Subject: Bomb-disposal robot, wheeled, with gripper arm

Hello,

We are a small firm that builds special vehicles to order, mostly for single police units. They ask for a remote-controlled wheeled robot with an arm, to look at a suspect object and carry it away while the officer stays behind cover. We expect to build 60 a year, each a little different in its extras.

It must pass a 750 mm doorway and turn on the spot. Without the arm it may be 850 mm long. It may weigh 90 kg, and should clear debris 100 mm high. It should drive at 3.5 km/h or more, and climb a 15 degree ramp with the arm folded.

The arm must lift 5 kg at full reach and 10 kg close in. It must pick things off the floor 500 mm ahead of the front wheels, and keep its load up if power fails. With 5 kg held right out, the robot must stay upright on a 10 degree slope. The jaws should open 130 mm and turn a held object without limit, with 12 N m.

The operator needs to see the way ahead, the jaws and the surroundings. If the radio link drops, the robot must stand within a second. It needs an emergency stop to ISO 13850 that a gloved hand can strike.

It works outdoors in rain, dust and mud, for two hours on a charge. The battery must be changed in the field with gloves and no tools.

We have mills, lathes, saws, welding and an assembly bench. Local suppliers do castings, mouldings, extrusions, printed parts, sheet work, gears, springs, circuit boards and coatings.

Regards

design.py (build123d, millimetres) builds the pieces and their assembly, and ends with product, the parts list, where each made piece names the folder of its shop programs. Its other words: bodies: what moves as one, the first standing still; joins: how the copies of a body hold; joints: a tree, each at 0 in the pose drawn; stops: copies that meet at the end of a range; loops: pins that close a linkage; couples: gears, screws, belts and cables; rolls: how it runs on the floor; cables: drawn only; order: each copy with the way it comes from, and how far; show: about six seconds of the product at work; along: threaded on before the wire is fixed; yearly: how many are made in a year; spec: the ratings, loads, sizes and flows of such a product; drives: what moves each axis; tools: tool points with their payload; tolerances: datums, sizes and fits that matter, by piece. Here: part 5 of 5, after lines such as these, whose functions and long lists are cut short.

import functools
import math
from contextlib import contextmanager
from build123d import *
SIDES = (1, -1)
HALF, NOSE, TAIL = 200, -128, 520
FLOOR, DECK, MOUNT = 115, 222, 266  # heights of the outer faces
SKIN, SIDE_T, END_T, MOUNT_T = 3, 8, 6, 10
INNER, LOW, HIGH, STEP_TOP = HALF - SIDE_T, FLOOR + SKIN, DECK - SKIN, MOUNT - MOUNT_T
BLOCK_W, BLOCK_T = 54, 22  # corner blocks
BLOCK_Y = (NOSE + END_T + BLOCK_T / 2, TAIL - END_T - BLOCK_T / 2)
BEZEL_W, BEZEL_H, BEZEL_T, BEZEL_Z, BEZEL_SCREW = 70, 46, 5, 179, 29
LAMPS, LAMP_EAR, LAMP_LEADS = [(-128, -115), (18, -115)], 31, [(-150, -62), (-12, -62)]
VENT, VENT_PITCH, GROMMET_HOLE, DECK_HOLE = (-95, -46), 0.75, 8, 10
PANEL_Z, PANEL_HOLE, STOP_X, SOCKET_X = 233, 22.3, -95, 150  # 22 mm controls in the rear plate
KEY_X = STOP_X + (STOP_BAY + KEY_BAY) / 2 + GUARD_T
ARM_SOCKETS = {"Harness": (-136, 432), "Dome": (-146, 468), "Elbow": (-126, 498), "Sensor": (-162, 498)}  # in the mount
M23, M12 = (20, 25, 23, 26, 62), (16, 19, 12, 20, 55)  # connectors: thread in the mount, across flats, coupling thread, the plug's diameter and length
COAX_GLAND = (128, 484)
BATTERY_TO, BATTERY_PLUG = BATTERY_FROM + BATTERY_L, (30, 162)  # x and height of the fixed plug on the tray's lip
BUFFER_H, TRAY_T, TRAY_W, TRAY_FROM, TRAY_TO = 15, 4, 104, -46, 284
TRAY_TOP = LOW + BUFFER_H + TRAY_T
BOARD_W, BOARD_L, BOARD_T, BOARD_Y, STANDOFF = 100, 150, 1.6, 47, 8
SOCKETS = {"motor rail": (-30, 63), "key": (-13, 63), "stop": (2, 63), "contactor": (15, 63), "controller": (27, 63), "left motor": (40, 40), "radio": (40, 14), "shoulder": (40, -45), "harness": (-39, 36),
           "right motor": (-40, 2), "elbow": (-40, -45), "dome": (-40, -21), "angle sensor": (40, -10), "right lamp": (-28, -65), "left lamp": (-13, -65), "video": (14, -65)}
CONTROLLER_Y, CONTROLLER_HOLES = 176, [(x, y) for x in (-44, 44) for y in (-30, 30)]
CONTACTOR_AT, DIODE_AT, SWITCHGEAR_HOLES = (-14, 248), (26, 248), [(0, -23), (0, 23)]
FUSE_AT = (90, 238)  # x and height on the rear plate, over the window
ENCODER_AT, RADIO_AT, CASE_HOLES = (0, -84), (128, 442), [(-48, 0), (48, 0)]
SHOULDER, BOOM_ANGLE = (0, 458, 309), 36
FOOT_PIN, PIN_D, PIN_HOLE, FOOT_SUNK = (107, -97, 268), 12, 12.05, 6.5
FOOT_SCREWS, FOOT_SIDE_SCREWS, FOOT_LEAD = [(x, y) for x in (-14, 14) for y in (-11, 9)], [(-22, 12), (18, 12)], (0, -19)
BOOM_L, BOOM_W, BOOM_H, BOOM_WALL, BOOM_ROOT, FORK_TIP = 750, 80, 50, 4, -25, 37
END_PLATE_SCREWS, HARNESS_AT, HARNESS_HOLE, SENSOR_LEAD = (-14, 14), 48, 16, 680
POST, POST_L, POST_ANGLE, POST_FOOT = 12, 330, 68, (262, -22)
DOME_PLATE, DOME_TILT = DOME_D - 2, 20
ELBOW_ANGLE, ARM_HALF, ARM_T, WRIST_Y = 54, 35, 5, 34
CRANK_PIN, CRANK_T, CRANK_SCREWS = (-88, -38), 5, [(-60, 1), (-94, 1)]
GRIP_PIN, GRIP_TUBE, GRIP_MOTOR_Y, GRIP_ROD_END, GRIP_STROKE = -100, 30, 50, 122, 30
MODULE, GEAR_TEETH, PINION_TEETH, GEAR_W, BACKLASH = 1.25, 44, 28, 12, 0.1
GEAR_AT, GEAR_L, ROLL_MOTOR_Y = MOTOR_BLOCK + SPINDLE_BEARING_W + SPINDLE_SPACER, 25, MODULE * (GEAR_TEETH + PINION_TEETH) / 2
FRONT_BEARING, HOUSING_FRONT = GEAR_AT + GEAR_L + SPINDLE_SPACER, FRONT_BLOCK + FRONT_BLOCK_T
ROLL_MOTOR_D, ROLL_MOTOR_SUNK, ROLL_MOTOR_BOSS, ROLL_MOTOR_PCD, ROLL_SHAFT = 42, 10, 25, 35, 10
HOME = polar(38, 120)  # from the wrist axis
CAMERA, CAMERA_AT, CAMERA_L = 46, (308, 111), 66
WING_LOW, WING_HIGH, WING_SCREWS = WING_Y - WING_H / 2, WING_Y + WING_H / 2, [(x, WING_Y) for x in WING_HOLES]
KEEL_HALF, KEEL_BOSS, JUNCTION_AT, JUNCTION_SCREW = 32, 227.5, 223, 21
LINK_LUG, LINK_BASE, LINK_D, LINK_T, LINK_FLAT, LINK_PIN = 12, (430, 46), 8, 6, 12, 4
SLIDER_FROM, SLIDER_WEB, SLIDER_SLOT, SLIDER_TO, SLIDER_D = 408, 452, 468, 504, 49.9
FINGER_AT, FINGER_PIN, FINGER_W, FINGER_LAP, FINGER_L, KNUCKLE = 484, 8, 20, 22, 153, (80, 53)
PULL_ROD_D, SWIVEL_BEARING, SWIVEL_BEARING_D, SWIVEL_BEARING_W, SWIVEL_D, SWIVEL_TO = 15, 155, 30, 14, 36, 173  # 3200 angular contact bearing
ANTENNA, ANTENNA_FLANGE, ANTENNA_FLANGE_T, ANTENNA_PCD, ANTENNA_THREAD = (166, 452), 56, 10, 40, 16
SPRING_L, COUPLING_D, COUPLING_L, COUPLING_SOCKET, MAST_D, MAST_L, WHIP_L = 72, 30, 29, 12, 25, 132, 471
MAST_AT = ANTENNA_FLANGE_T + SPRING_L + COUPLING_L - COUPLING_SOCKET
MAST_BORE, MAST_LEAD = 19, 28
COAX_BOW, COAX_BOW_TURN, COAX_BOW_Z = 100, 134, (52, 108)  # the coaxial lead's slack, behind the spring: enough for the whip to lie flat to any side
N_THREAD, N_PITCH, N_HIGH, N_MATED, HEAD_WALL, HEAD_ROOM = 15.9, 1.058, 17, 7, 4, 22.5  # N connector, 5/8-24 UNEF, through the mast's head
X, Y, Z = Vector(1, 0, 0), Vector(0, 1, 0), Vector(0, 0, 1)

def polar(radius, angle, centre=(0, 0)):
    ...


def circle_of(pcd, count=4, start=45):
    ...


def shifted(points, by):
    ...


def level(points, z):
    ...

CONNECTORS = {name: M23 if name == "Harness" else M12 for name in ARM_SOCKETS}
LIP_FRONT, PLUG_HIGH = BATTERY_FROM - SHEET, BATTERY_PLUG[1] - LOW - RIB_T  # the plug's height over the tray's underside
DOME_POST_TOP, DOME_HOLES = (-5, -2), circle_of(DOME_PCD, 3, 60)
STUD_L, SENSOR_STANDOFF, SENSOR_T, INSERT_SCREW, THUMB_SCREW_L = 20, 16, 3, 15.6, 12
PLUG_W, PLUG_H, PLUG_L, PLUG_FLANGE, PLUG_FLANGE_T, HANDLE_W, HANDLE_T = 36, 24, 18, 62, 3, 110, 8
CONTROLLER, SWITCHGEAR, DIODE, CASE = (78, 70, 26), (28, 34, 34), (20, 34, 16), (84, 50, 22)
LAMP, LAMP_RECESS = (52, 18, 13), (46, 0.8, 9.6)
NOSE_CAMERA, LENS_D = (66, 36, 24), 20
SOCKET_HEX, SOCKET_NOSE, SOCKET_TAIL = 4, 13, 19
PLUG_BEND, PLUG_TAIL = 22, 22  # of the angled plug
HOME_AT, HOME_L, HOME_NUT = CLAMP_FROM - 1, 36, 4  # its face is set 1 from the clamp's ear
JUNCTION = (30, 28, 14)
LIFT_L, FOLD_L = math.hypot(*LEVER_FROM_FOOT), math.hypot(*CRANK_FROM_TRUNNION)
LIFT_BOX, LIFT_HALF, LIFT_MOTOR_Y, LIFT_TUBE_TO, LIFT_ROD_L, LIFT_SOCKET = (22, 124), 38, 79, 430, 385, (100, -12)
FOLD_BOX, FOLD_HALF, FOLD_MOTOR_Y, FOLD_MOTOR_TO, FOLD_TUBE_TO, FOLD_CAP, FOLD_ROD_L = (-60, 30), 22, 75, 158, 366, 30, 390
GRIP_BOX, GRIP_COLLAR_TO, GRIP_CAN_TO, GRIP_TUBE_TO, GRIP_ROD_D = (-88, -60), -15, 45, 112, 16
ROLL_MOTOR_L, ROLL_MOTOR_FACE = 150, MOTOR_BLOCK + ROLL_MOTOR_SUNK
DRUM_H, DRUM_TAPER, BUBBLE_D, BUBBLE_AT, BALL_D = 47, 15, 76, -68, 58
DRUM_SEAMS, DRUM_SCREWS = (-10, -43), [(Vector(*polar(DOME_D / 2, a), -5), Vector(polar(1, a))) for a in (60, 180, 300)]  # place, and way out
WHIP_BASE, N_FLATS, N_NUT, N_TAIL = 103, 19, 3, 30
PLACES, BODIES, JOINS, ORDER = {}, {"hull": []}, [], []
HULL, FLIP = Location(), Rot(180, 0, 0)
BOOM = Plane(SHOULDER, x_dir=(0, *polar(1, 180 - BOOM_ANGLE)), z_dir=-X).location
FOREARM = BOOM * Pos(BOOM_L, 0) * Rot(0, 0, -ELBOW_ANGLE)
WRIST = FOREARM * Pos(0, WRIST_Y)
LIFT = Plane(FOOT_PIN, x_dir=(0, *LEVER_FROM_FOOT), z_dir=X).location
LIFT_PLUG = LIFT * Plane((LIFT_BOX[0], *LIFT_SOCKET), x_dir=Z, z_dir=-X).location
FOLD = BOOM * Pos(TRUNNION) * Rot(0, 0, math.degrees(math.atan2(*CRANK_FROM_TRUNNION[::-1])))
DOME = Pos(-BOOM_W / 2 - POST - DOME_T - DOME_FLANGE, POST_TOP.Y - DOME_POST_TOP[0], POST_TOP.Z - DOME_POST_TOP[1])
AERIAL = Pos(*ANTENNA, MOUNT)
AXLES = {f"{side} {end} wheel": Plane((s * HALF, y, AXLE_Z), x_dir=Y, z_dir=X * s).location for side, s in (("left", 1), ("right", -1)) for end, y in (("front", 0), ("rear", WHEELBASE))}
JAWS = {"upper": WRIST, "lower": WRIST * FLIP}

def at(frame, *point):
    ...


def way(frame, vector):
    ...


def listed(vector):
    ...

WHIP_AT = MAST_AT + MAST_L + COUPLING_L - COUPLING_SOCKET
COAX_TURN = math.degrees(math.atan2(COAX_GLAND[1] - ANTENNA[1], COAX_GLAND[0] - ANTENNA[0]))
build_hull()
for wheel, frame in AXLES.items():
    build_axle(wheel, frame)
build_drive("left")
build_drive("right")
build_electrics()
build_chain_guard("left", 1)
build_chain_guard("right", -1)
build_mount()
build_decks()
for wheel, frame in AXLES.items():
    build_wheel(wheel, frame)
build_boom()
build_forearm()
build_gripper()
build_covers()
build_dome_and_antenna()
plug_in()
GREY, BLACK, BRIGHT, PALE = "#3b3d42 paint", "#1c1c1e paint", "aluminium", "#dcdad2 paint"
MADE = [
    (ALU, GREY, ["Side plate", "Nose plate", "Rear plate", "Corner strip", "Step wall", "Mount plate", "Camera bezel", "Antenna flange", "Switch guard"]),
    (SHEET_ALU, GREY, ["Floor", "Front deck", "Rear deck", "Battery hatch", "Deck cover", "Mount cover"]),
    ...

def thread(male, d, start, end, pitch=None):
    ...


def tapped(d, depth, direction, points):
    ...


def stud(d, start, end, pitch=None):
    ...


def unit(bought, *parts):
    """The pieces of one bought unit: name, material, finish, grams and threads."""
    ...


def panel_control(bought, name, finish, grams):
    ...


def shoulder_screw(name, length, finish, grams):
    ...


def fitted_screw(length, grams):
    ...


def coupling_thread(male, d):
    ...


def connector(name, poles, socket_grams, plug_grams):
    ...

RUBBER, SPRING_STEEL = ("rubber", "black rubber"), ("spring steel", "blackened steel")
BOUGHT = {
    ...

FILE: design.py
    **unit("rotary shaft seal 35 x 52 x 7, type AS, nbr", ("Axle seal", *RUBBER, 18)),
    **unit("rotary shaft seal 35 x 47 x 7, type AS, nbr", ("Wrist seal", *RUBBER, 12)),
    **unit("large washer ISO 7093 M10 x 30", ("Axle end washer", "steel", "zinc steel", 12)),
    **unit("large washer ISO 7093 M8 x 24", ("Tensioner washer", "steel", "zinc steel", 6)),
    **unit("sealed double row angular contact ball bearing 3806-2RS, 30 x 42 x 10", ("Spindle bearing outer ring", "bearing steel", "ground steel", 23), ("Spindle bearing inner ring", "bearing steel", "ground steel", 16)),
    **unit("sealed double row angular contact ball bearing 3200-2RS, 10 x 30 x 14", ("Swivel bearing outer ring", "bearing steel", "ground steel", 34), ("Swivel bearing inner ring", "bearing steel", "ground steel", 16)),
    **unit("oval flanged bearing unit KFL002, shaft 15, bolts 53 apart, set screw locking", ("Elbow bearing", "zinc", "zinc steel", 75), ("Elbow bearing insert", "bearing steel", "ground steel", 30, tapped(4, 3.5, -X, [(11, 0, INSERT_SCREW)]))),
    **unit("flanged sintered bronze bush 20 x 26 x 20", ("Shoulder bush", "sintered bronze", "bronze", 35)),
    **unit("flanged plastic bush 12 x 14 x 12", ("Trunnion bush", "acetal (POM)", "grey plastic", 1)),
    **shoulder_screw("Foot pin", 60, "brass", 76), **shoulder_screw("Crank pin", 80, "blackened steel", 94), **shoulder_screw("Trunnion screw", 16, "grey steel", 37),
    **fitted_screw(12, 6.4), **fitted_screw(16, 7.3),
    **unit("knurled thumb screw M4 x 12, low, head 16 x 3.5", ("Thumb screw M4x12", "stainless steel 303", "stainless steel", 6.3, stud(4, 0, -THUMB_SCREW_L))),
    **unit("electric linear actuator 24 V 10 A, 4000 N, 22 mm/s, stroke 230, eye 16, self-locking, end switches, potentiometer, M12 connector, IP66",
           ("Shoulder actuator", "aluminium and steel", "#38383b paint", 3700), ("Shoulder actuator socket", "brass", "nickel", 25, coupling_thread(True, M12[2])), ("Shoulder actuator rod", "stainless steel", "stainless steel", 750)),
    **unit("cable plug M12, L-coded, 5 poles, 16 A, angled, wired by hand, IP67", ("Shoulder actuator plug", "brass", "nickel", 45, coupling_thread(False, M12[2]))),
    **connector("Harness", "17 poles, 9 A", 45, 90), **connector("Dome", "A-coded, 8 poles, 2 A", 15, 22), **connector("Elbow", "T-coded, 4 poles, 12 A", 15, 22), **connector("Sensor", "A-coded, 3 poles, 4 A", 15, 22),
    **unit("electric linear actuator 24 V 6 A, 3000 N, 18 mm/s, stroke 160, trunnion mount, self-locking, end switches, IP66",
           ("Elbow actuator", "aluminium and steel", BLACK, 2150, [t for s in SIDES for t in tapped(10, 17, -Z * s, [(0, 0, s * FOLD_HALF)])]), ("Elbow actuator tube cap", "aluminium", "#8d8f92 paint", 60),
           ("Elbow actuator motor cap", "aluminium", "#9a9c9f paint", 45), ("Elbow actuator screw", "steel", "blackened steel", 0.9), ("Elbow actuator rod", "stainless steel", "stainless steel", 620)),
    # The grip actuator has 5 to spare at each end: the shut fingers and the stop collar end its stroke, and its bridge limits the force.
    **unit("electric linear actuator 24 V 2.5 A, 1500 N, 7.5 mm/s, stroke 40, self-locking, end switches, potentiometer, IP65",
           ("Grip actuator", "aluminium and zinc", PALE, 520), ("Grip actuator motor", "steel", "black paint", 260), ("Grip actuator rod", "stainless steel", "stainless steel", 110, stud(10, GRIP_ROD_END, GRIP_ROD_END + 15))),
    **unit("planetary gear motor 42 mm, 24 V 20 W, 264:1, 12.5 rpm, 10 N m, spring-applied brake, encoder, IP65",
           ("Roll motor", "steel", "grey steel", 760, tapped(4, 9, -Z, level(circle_of(ROLL_MOTOR_PCD), 0))), ("Roll motor shaft", "steel", "steel", 30)),
    **unit("lithium iron phosphate battery 25.6 V 30 Ah, with handle, blind-mate socket, protection circuit 100 A, fused charging contacts and thermistor", ("Battery", "ABS", "#23457a plastic", 7500)),
    **unit("blind-mate battery plug for a panel, floating 1.5, keyed, 2 poles of 100 A and 3 charging contacts", ("Battery plug", "PA6", "grey plastic", 55)),
    **unit("self-adhesive foam strip 30 x 3, EPDM, faced with a slide film", ("Battery pad", "foam", "black foam", 3)),
    **unit("dual brushed motor controller 24 V, 2 x 30 A, current limit, serial command", ("Drive controller", "aluminium", "black paint", 260)),
    **unit("contactor 100 A, coil 24 V", ("Contactor", "PA6", "black plastic", 130)),
    **unit("Schottky diode module 100 V 80 A, insulated base", ("Bypass diode", "PA6", "black plastic", 30)),
    **unit("two-way fuse block with fuses 80 A and 5 A", ("Main fuse", "PA6", "red plastic", 50)),
    **unit("video encoder, four channels, 12 V 4 W", ("Video encoder", "aluminium", "aluminium", 140)),
    **unit("data and video radio 12 V 10 W, 50 ohm", ("Radio", "aluminium", "aluminium", 190)),
    **unit("LED lamp 12 V 3 W, IP67", ("Lamp", "aluminium", "#303134 paint", 28), ("Lamp lens", "acrylic", "clear", 0.2)),
    **unit("wide-angle camera 12 V 1.5 W", ("Nose camera", "aluminium", BLACK, 90, tapped(3, 7, -Z, [(s * BEZEL_SCREW, 0, 0) for s in SIDES])), ("Nose camera lens", "glass", "#10141c plastic", 1)),
    **unit("block camera 12 V 2.5 W, IP66", ("Arm camera", "aluminium", "#252527 paint", 190, [t for s in SIDES for t in tapped(3, 6, -Z * s, level(WING_SCREWS, s * CAMERA / 2))]), ("Arm camera lens", "glass", "#10141c plastic", 2)),
    **unit("pan-tilt dome camera 12 V 8 W, with a geared stepper motor on each axis, IP66", ("Dome drum", "aluminium", BLACK, 430, tapped(4, 9, -Z, level(DOME_HOLES, 0)) + [t for place, out in DRUM_SCREWS for t in tapped(3, 6, -out, [place])]),
           ("Dome bubble", "PC", "clear", 24), ("Dome pan yoke", "ABS", "black plastic", 70), ("Dome camera ball", "ABS", "black plastic", 90), ("Dome lens", "glass", "#10141c plastic", 1)),
    **unit("Hall angle sensor 5 V, IP67", ("Angle sensor", "PA6", "black plastic", 22)),
    **unit("inductive proximity sensor M8 x 1, 12 V, 2 mm on all metals", ("Home sensor", "stainless steel", "stainless steel", 8, stud(8, 0, -HOME_L, 1)),
           ("Home sensor nut", "brass", "nickel", 3, [thread(False, 8, (0, 0, 0), (0, 0, HOME_NUT), 1)])),
    **unit("sealed plug-in junction block, 20 poles, 5 A, IP67", ("Junction block", "PA6", "green plastic", 25)),
    **panel_control("emergency stop button 22 mm, 40 mm head, twist release, 2 NC, for panels to 6", "Stop button", "red plastic", 28),
    **panel_control("key switch for a 22.3 hole, off and on, 1 NO 10 A, for panels to 6", "Key switch", "chrome", 36),
    **unit("charging socket M16, 3 poles, 10 A, IP67", ("Charging socket", "brass", "nickel", 20, stud(16, 0, -14, 1.5))),
    **unit("pressure vent M6 x 0.75, IP67", ("Vent", "PA6", "black plastic", 1, stud(6, 0, -5, VENT_PITCH))),
    **unit("split rubber grommet, hole 10, wall 3, bore 3", ("Deck grommet", *RUBBER, 0.8)), **unit("rubber grommet, hole 8, wall 4", ("Boom grommet", *RUBBER, 0.5)), **unit("rubber grommet, hole 16, wall 4", ("Harness grommet", *RUBBER, 1.5)),
    **unit("split rubber grommet, hole 8, wall 4, bore 4", ("Mast grommet", *RUBBER, 0.5)), **unit("rubber grommet, hole 10, wall 3, bore 8", ("Foot grommet", *RUBBER, 0.5)),
    **unit("rubber buffer mount 15 x 15 M4, two tapped holes", ("Rubber mount", *RUBBER, 7, tapped(4, 6, Z, [(0, 0, 0)]) + tapped(4, 6, -Z, [(0, 0, BUFFER_H)]))),
    **unit("brass board pillar M3, 8 high, with a stud of 6", ("Board standoff", "brass", "brass", 1.8, stud(3, -0.75, -6) + tapped(3, 6, -Z, [(0, 0, STANDOFF)]))),
    **unit("hexagon standoff M6 x 16, 10 across flats, steel", ("Sensor standoff", "steel", "zinc steel", 7, tapped(6, SENSOR_STANDOFF, Z, [(0, 0, 0)]))),
    **unit("antenna spring 21 x 72 with M16 studs", ("Antenna spring", "stainless steel", "stainless steel", 150, stud(16, 0, 1 - ANTENNA_FLANGE_T) + stud(16, SPRING_L, SPRING_L + 15))),
    **unit("N bulkhead jack 50 ohm, sealed, with nut and coaxial lead", ("Whip socket", "brass", "nickel", 36, stud(N_THREAD, -HEAD_WALL, N_HIGH, N_PITCH)),
           ("Whip socket nut", "brass", "nickel", 3, [thread(False, N_THREAD, (0, 0, 0), (0, 0, N_NUT), N_PITCH)])),
    **unit("glass fibre whip antenna 470 mm, 50 ohm, N plug", ("Whip base", "aluminium", "aluminium", 85, [thread(False, N_THREAD, (0, 0, N_HIGH - N_MATED), (0, 0, N_HIGH), N_PITCH)]),
           ("Whip", "glass fibre", "#8b8f93 paint", 75)),
}
for name, entry in BOUGHT.items():
    if name.endswith(("circlip", "grommet")):
        entry["flexible"] = True

# ---------------------------------------------------------------- cables


def lead(d, finish, *corners):
    """A cable through corners (body, point), each rounded to a little over three diameters."""
    points = [Vector(p) for body, p in corners]
    heading = [(b - a).normalized() for a, b in zip(points, points[1:])]
    through = [[corners[0][0], listed(points[0]), listed(heading[0])]]
    for (body, _), before, here, after, a, b in zip(corners[1:], points, points[1:], points[2:], heading, heading[1:]):
        room = min((here - before).length * (0.95 if before is points[0] else 0.48), (after - here).length * (0.95 if after is points[-1] else 0.48))
        cut = min(room, max(3.4 * d * math.tan(math.radians(a.get_angle(b)) / 2), 3 * d))
        through += [[body, listed(here - a * cut), listed(a)], [body, listed(here + b * cut), listed(b)]]
    return {"d": d, "finish": f"{finish} rubber", "through": through + [[corners[-1][0], listed(points[-1]), listed(heading[-1])]]}


def run(body, frame, *points):
    return [(body, at(frame, *p)) for p in points]


def hull(*points):
    return run("hull", HULL, *points)


def socket(name, rise, aside=0):
    """From a socket of the control board, straight up."""
    x, y = SOCKETS[name][0] + aside, SOCKETS[name][1] + BOARD_Y
    return hull((x, y, TRAY_TOP + STANDOFF + BOARD_T), (x, y, rise))


def to_mount(lane, start, name):
    """Along a lane over the middle of the battery, across behind the chain guard, and up into a connector of the mount."""
    x, y = ARM_SOCKETS[name]
    across = min(y, BLOCK_Y[1] - 25) if -x > INNER - BLOCK_W else y  # in front of the corner block
    over = [(x, across, HIGH + 8), (x, y, HIGH + 8)] * (across < y)
    return hull((lane, start, DUCT), (lane, across, DUCT), (x, across, DUCT), *over, (x, y, MOUNT - SOCKET_TAIL))


def from_plug(name):
    top = MOUNT + SOCKET_HEX + CONNECTORS[name][4]
    return hull((*ARM_SOCKETS[name], top), (*ARM_SOCKETS[name], top + 40))


def from_battery(x, rise):
    """From the top of the fixed plug."""
    return hull((x, LIP_FRONT - PLUG_L / 2, BATTERY_PLUG[1] + PLUG_H / 2), (x, LIP_FRONT - PLUG_L / 2, rise))


def to_lamp(grommet, lamp, height):
    """Up through the deck's grommet and into the lamp's back."""
    return hull((*grommet, height), (*grommet, DECK + 13), (lamp[0] - 15, lamp[1] + 30, DECK + 5), (lamp[0] - 15, lamp[1] + LAMP[1] / 2, DECK + 5))

def cables():
    box_top, lid, (fuse_x, fuse_z) = TRAY_TOP + SWITCHGEAR[2], TRAY_TOP + CONTROLLER[2], FUSE_AT
    back, front, terminals = CONTROLLER_Y + CONTROLLER[1] / 2, CONTROLLER_Y - CONTROLLER[1] / 2 + 10, TAIL - 47
    boom, arm = functools.partial(run, "boom", BOOM), functools.partial(run, "forearm", FOREARM)
    foot, post = shifted([FOOT_LEAD], FOOT_PIN)[0], lambda along: (*polar(along, POST_ANGLE, POST_FOOT), BOOM_W / 2 + POST + 3)
    junction, radio, encoder = (JUNCTION_AT - JUNCTION[1] / 2, JUNCTION_AT + JUNCTION[1] / 2), STEP_TOP - 11, LOW + CASE[2]
    home, bow = (WRIST_Y + HOME[1], -HOME[0]), polar(COAX_BOW, COAX_BOW_TURN)
    (coil, feed), fuse_side = shifted([(0, -10), (9, 10)], CONTACTOR_AT), fuse_x - SWITCHGEAR[1] / 2
    return [
        lead(6, "red", *from_battery(33, DUCT), *hull((33, 503, DUCT), (fuse_x, 503, DUCT), (fuse_x, 503, fuse_z - SWITCHGEAR[0] / 2))),
        lead(6, "black", *from_battery(19, 196), *hull((19, back - 7, 196), (19, back - 7, lid))),
        lead(5, "black", *from_battery(41, DUCT), *hull((41, 478, DUCT), (SOCKET_X, 478, DUCT - 2), (SOCKET_X, 478, PANEL_Z), (SOCKET_X, TAIL - 14, PANEL_Z))),
        lead(6, "red", *hull((fuse_side, 499, fuse_z), (25, 499, fuse_z), (25, 440, DUCT), (25, 310, DUCT), (*feed, DUCT), (*feed, box_top))),
        lead(6, "red", *hull((CONTACTOR_AT[0], CONTACTOR_AT[1] - SWITCHGEAR[1] / 2, 154), (CONTACTOR_AT[0], back, 154))),
        *[lead(5, "red", *hull((DIODE_AT[0] - DIODE[0] / 2, DIODE_AT[1] + y, 146), (CONTACTOR_AT[0] + SWITCHGEAR[0] / 2, DIODE_AT[1] + y, 146))) for y in (-9, 9)],
        *[lead(7, "black", *hull((s * CONTROLLER[0] / 2, 190, 153), (s * 60, 190, 153))) for s in SIDES],
        *[lead(4, "grey", *socket(name, 185), *hull((s * 48, SOCKETS[name][1] + BOARD_Y + 26, 185), (s * 48, 252, 185), (s * 67.3, 252, 185))) for s, name in ((1, "left motor"), (-1, "right motor"))],
        *[lead(d, colour, *socket(name, 185, aside), *hull((SOCKETS[name][0] + aside, front, 185), (SOCKETS[name][0] + aside, front, lid)))
          for d, colour, name, aside in ((6, "red", "motor rail", 3.6), (6, "black", "motor rail", -3.6), (4, "grey", "controller", 0))],
        lead(3, "red", *hull((fuse_side, 486, 232), (60, 486, 232), (60, 462, 232), (KEY_X + 6, 462, 232), (KEY_X + 6, terminals, 232))),
        lead(3, "red", *socket("key", DUCT), *hull((SOCKETS["key"][0], 300, DUCT), (KEY_X - 6, 425, DUCT), (KEY_X - 6, 450, 218), (KEY_X - 6, terminals, 218))),
        lead(5, "yellow", *socket("stop", 192), *hull((-22, 200, 192), (-22, 250, DUCT), (-22, 412, DUCT), (-22, 448, 222), (STOP_X, 448, 222), (STOP_X, terminals, 222))),
        lead(4, "black", *socket("contactor", 184), *hull((*coil, 184), (*coil, box_top))),
        lead(4, "grey", *socket("radio", DUCT), *hull((47, 150, DUCT), (47, RADIO_AT[1] - 12, DUCT), (47, RADIO_AT[1] - 12, radio), (RADIO_AT[0] - CASE[0] / 2, RADIO_AT[1] - 12, radio))),
        lead(5, "blue", *hull((28, ENCODER_AT[1] + 14, encoder), (28, ENCODER_AT[1] + 14, DUCT), (53, 20, DUCT), (53, RADIO_AT[1] + 12, DUCT), (53, RADIO_AT[1] + 12, radio), (RADIO_AT[0] - CASE[0] / 2, RADIO_AT[1] + 12, radio))),
        lead(5, "grey", *socket("video", 175), *hull((14, ENCODER_AT[1] + 14, 175), (14, ENCODER_AT[1] + 14, encoder))),
        lead(4, "black", *hull((-10, NOSE + END_T + NOSE_CAMERA[2], BEZEL_Z), (-10, ENCODER_AT[1] + 8, BEZEL_Z), (-10, ENCODER_AT[1] + 8, encoder))),
        lead(3, "black", *socket("right lamp", 208), *hull((-34, -40, 208), (-125, -52, 208)), *to_lamp(LAMP_LEADS[0], LAMPS[0], 208)),
        lead(3, "black", *socket("left lamp", 190), *to_lamp(LAMP_LEADS[1], LAMPS[1], 190)),
        lead(8, "black", *socket("shoulder", 180), *hull((42, -62, 180), (*foot, 180), (*foot, 290)), *run("shoulder actuator", LIFT_PLUG, (0, -PLUG_TAIL - 16, PLUG_BEND), (0, -PLUG_TAIL, PLUG_BEND))),
        lead(5, "black", *socket("elbow", DUCT), *to_mount(-30, 40, "Elbow")),
        lead(5, "black", *socket("dome", DUCT), *to_mount(-47, 64, "Dome")),
        lead(3, "grey", *socket("angle sensor", 194), *hull((-22, 80, 194), (-39, 130, 194)), *to_mount(-39, 180, "Sensor")),
        lead(7, "black", *socket("harness", 213), *hull((-56, 170, 213)), *to_mount(-56, 260, "Harness")),
        lead(5, "black", *from_plug("Elbow"), *hull((-10, 505, 345)), *boom((-4, 104, -20), (42, 150, -18), (105, 162, 0)), *run("elbow actuator", FOLD, (FOLD_BOX[0] - 9, FOLD_MOTOR_Y + 6, 0))),
        lead(5, "black", *from_plug("Dome"), *boom((70, 30, 62), (240, 10, 56), post(80), post(255)), *run("boom", DOME, (48, -10, -DRUM_H - DRUM_TAPER + 2))),
        lead(3, "grey", *from_plug("Sensor"), *boom((HARNESS_AT + 4.2, 80, 40), (HARNESS_AT + 4.2, 70, 0), (HARNESS_AT + 4.2, 10, 0)),
             *boom((SENSOR_LEAD - 40, 10, 0), (SENSOR_LEAD, 0, 0), (SENSOR_LEAD, 0, 71.5), (BOOM_L - 14, 0, 71.5))),
        lead(7, "black", *from_plug("Harness"), *boom((HARNESS_AT - 1.6, 95, 55), (HARNESS_AT - 1.6, 95, 0), (HARNESS_AT - 1.6, -8, 0), (520, -8, 0), (640, -8, 23.6), (722, -24, 23.6)),
             *arm((38, -8, 23.6), (38, 111, 23.6), (85, 111, 9), (junction[0], 111, 9))),
        lead(5, "black", *arm((junction[0], 113, 0), (170, 113, 0), (130, 120, 0), (95, 120, 0), (95, WRIST_Y + ROLL_MOTOR_Y + ROLL_MOTOR_D / 2 - 3, 0))),
        lead(4, "black", *arm((junction[0], 113, -9), (88, 113, -9), (64, 92, -9), (GRIP_CAN_TO, 92, -9))),
        lead(4, "grey", *arm((junction[1], 113, -6), (264, 113, -6), (290, 120, 0), (CAMERA_AT[0], 120, 0))),
        lead(3, "grey", *arm((junction[1], 113, 6), (257, 113, home[1]), (257, *home), (HOME_AT - HOME_L, *home))),
        lead(4, "black", *hull((COAX_GLAND[0], RADIO_AT[1] + CASE[1] / 2, radio - 4), (*COAX_GLAND, radio - 4), (*COAX_GLAND, MOUNT + 38)),
             *run("hull", AERIAL, *[(*bow, z) for z in COAX_BOW_Z], *[(*polar(r, COAX_TURN), MAST_AT + MAST_LEAD) for r in (36, -6)], (0, 0, WHIP_AT - N_TAIL))),
    ]


DUCT = 202.5  # between the battery straps and the crossbars


def hinge(name, on, moves, frame, point, axis, span=None):
    return {"name": name, "type": "hinge", "on": on, "moves": moves, "at": listed(at(frame, *point)), "axis": listed(way(frame, axis)), **({"range": span} if span else {})}


def slide(name, on, moves, frame, point, axis, span):
    return {**hinge(name, on, moves, frame, point, axis, span), "type": "slide"}


def loop(first, second, frame, point, axis):
    return {"between": [first, second], "at": listed(at(frame, *point)), "axis": listed(way(frame, axis))}


def drive(joint, fixed, moving, rated, peak, speed, brake=True):
    return {"joint": joint, "by": [fixed, moving], "rated": rated, "peak": peak, "speed": speed, "brake": brake}


ORIGIN = (0, 0, 0)

product = {
    "name": "Wheeled bomb disposal robot",
    "yearly": 60,
    "pieces": {**{name: {"folder": name.lower().replace(" ", "_"), "material": material, "finish": finish} for material, finish, names in MADE for name in names}, **BOUGHT},
    "bodies": BODIES,
    "joins": JOINS,
    # The holes for each pair of dowels or fitted screws are reamed through the pieces while these are clamped together; they are marked, and stay a set.
    "tolerances": {"together": [["Boom", "Shoulder lever"], ["Mount plate", "Shoulder bracket"], ["Foot block", "Foot cheek"],
                                ["Elbow block", "Elbow cheek"], ["Elbow block", "Crank plate"], ["Elbow cheek", "Crank plate"]]},
    "joints": [
        *[hinge(wheel, "hull", wheel, Pos(frame.position), ORIGIN, X) for wheel, frame in AXLES.items()],
        # The controller reads shoulder and elbow together, and keeps the gripper off the floor and the hull.
        hinge("shoulder", "hull", "boom", BOOM, ORIGIN, Z, [-BOOM_ANGLE, 80 - BOOM_ANGLE]),
        hinge("shoulder actuator swing", "hull", "shoulder actuator", LIFT, ORIGIN, Z, [-7, 1.5]),
        slide("shoulder actuator stroke", "shoulder actuator", "shoulder rod", LIFT, (LIFT_TUBE_TO, 0), X, [-111, 119]),
        # The elbow actuator's end switches open at +3 and -112 degrees, over 2 degrees before the forearm would meet the boom. The angle sensor's zero is taught at the first of them.
        hinge("elbow", "boom", "forearm", FOREARM, ORIGIN, Z, [-109, 1]),
        hinge("elbow actuator swing", "boom", "elbow actuator", FOLD, ORIGIN, Z, [-1, 6.5]),
        slide("elbow actuator stroke", "elbow actuator", "elbow rod", FOLD, (FOLD_TUBE_TO, 0), X, [-2, 158]),
        hinge("wrist roll", "forearm", "wrist", WRIST, (FRONT_BEARING, 0), X),
        hinge("roll pinion", "forearm", "roll pinion", WRIST, (ROLL_MOTOR_FACE, ROLL_MOTOR_Y), X),
        slide("grip", "wrist", "slider", WRIST, (SLIDER_WEB, 0), X, [0, GRIP_STROKE]),
        slide("grip actuator stroke", "forearm", "grip rod", WRIST, (GRIP_TUBE_TO, 0), X, [0, GRIP_STROKE]),
        *[hinge(f"{jaw} finger", "slider", f"{jaw} finger", frame, (FINGER_AT, 0), Z, [0, 31]) for jaw, frame in JAWS.items()],
        *[hinge(f"{jaw} links", "wrist", f"{jaw} links", frame, LINK_BASE, Z, [0, 16]) for jaw, frame in JAWS.items()],
        hinge("camera pan", "boom", "pan", DOME, ORIGIN, Z, [-180, 180]),
        hinge("camera tilt", "pan", "tilt", DOME, (0, 0, BUBBLE_AT), X, [-DOME_TILT, 90 - DOME_TILT]),
    ],
    "loops": [
        loop("shoulder rod", "boom", LIFT, (LIFT_L, 0), Z),
        loop("elbow rod", "forearm", FOREARM, CRANK_PIN, Z),
        loop("grip rod", "slider", WRIST, (SWIVEL_BEARING + SWIVEL_BEARING_W / 2, 0), X),
        *[loop(f"{jaw} links", f"{jaw} finger", frame, (FINGER_AT + KNUCKLE[0], KNUCKLE[1]), Z) for jaw, frame in JAWS.items()],
    ],
    "stops": [{"joint": "grip", "at": 0, "between": ["Finger pad-1", "Finger pad-2"]}, {"joint": "grip", "at": GRIP_STROKE, "between": ["Stop collar-1", "Wrist spindle-1"]}],
    "couples": [
        *[{"follows": f"{side} rear wheel", "drive": f"{side} front wheel", "between": [f"Sprocket-{2 * k}", f"Sprocket-{2 * k - 1}"], "belt": f"Drive chain-{k}"} for k, side in ((1, "left"), (2, "right"))],
        {"follows": "roll pinion", "drive": "wrist roll", "ratio": -GEAR_TEETH / PINION_TEETH, "between": ["Roll pinion-1", "Roll gear-1"]},
    ],
    "rolls": {"along": [0, -1, 0], "wheels": [[wheel, f"Tyre-{k + 1}"] for k, wheel in enumerate(AXLES)]},
    # Wheels: the controller's 30 A is twice the rated current. The three actuators are limited to their rated current; their "brake" is a self-locking screw
    "drives": [
        *[drive(f"{side} front wheel", f"Drive motor-{k}", f"Drive motor output-{k}", 38, 75, 390) for k, side in ((1, "left"), (2, "right"))],
        drive("shoulder", "Shoulder actuator-1", "Shoulder actuator rod-1", 450, 450, 7),  # 4000 N on the shortest lever, 120, less friction; 22 mm/s on the longest, 177
        drive("elbow", "Elbow actuator-1", "Elbow actuator rod-1", 110, 110, 10.7),  # 3000 N on the shortest lever, 38, less friction; 18 mm/s on the longest, 96
        drive("wrist roll", "Roll motor-1", "Roll motor shaft-1", 15, 22, 48),
        drive("grip", "Grip actuator-1", "Grip actuator rod-1", 1500, 1500, 7.5),
        drive("camera pan", "Dome drum-1", "Dome pan yoke-1", 0.1, 0.15, 60, False),
        drive("camera tilt", "Dome pan yoke-1", "Dome camera ball-1", 0.05, 0.08, 40, False),
    ],
    # With its load at full reach it tips at 16 degrees, or 0.29 g; it lifts 10 kg close in. The controller ramps each stop over 0.4 s before it sets the brakes,
    # starts one 0.1 s after the link is lost, keeps to 0.3 m/s while the gripper is beyond the nose, and refuses slopes that the tilt sensor finds too steep for the arm's pose.
    "tools": [{"on": "Finger-1", "at": listed(at(WRIST, FINGER_AT + FINGER_L - 7, 0)), "payload_kg": 5}],
    # Battery rail, 25.6 V, 100 A: battery, its plug, fuse block; the 80 A fuse feeds the contactor, the 5 A fuse the key switch. The red and black leads of 6 are 10 mm2.
    # Motor rail, 25.6 V, 80 A at most, behind the contactor: drive controller (2 x 30 A) to both drive motors, and by a red and a black lead the control board's four bridges (20 A)
    #   to the shoulder actuator (own lead), the elbow actuator (own lead), and the roll motor and grip actuator (harness).
    #   When the contactor is open, the bypass diode across it leads what the motors generate back into the battery.
    # Logic rail, 25.6 V, 4 A, behind the key switch: the board's converters, and the stop button's first contact (yellow lead, four cores).
    # Safe rail, 25.6 V, 1.2 A, behind that contact: the contactor's coil, the two drive brakes (grey leads, with their encoders) and the roll brake (harness).
    #   So the button cuts wheels and arm and sets the three brakes, whatever the microcontroller does, to which its second contact goes. Radio, lamps and cameras, with pan and tilt, stay on.
    # 12 V, 1 A, from a converter of its own: the radio.
    # 12 V, 2.5 A, of which 1.9 are used: the video encoder with the nose camera, and through a resetting fuse each the dome, the lamps, and the harness to arm camera and home sensor.
    # 5 V, 1 A and 3.3 V, 0.3 A, from the board: encoders, elbow angle sensor, and the gate driver of the switches for brakes, contactor and lamps; potentiometers, microcontroller and tilt sensor.
    # The charging socket goes by the battery's plug to the pack's own protection circuit; the encoder's video goes by the blue lead to the radio, and by the coaxial lead to the whip's socket.
    # The arm's leads end in plugs on the mount and on the shoulder actuator, which are wired after threading. The battery's plug is fixed, and no lead crosses the battery's way.
    # The hull's leads are tied into one loom over the battery straps, with the chains shut off in their guards. For lowering the floor the loom has 150 of slack, tied in a loop over the
    #   electronics; the leads are drawn taut and without their ties
    # The coaxial lead is drawn with its slack: it is 200 long between gland and mast.
    "cables": cables(),
    "order": ORDER,
    "show": [
        {"move": {"grip": GRIP_STROKE, "camera tilt": 15, "camera pan": 25}, "seconds": 0.8},
        {"move": {"roll": 250, "wrist roll": 90}, "seconds": 1.2},
        {"move": {"shoulder": -14, "elbow": -22}, "seconds": 1.1},
        {"move": {"grip": 0}, "seconds": 0.6},
        {"move": {"shoulder": 30, "elbow": -55, "camera tilt": -20, "camera pan": -160}, "seconds": 1.4},
        {"move": {"roll": 0, "wrist roll": 0, "shoulder": 0, "elbow": 0, "camera tilt": 0, "camera pan": 0}, "seconds": 1.4},
    ],
    "spec": {"grams": 70000, "volts": 25.6, "watts": 350, "run_hours": 2},
}
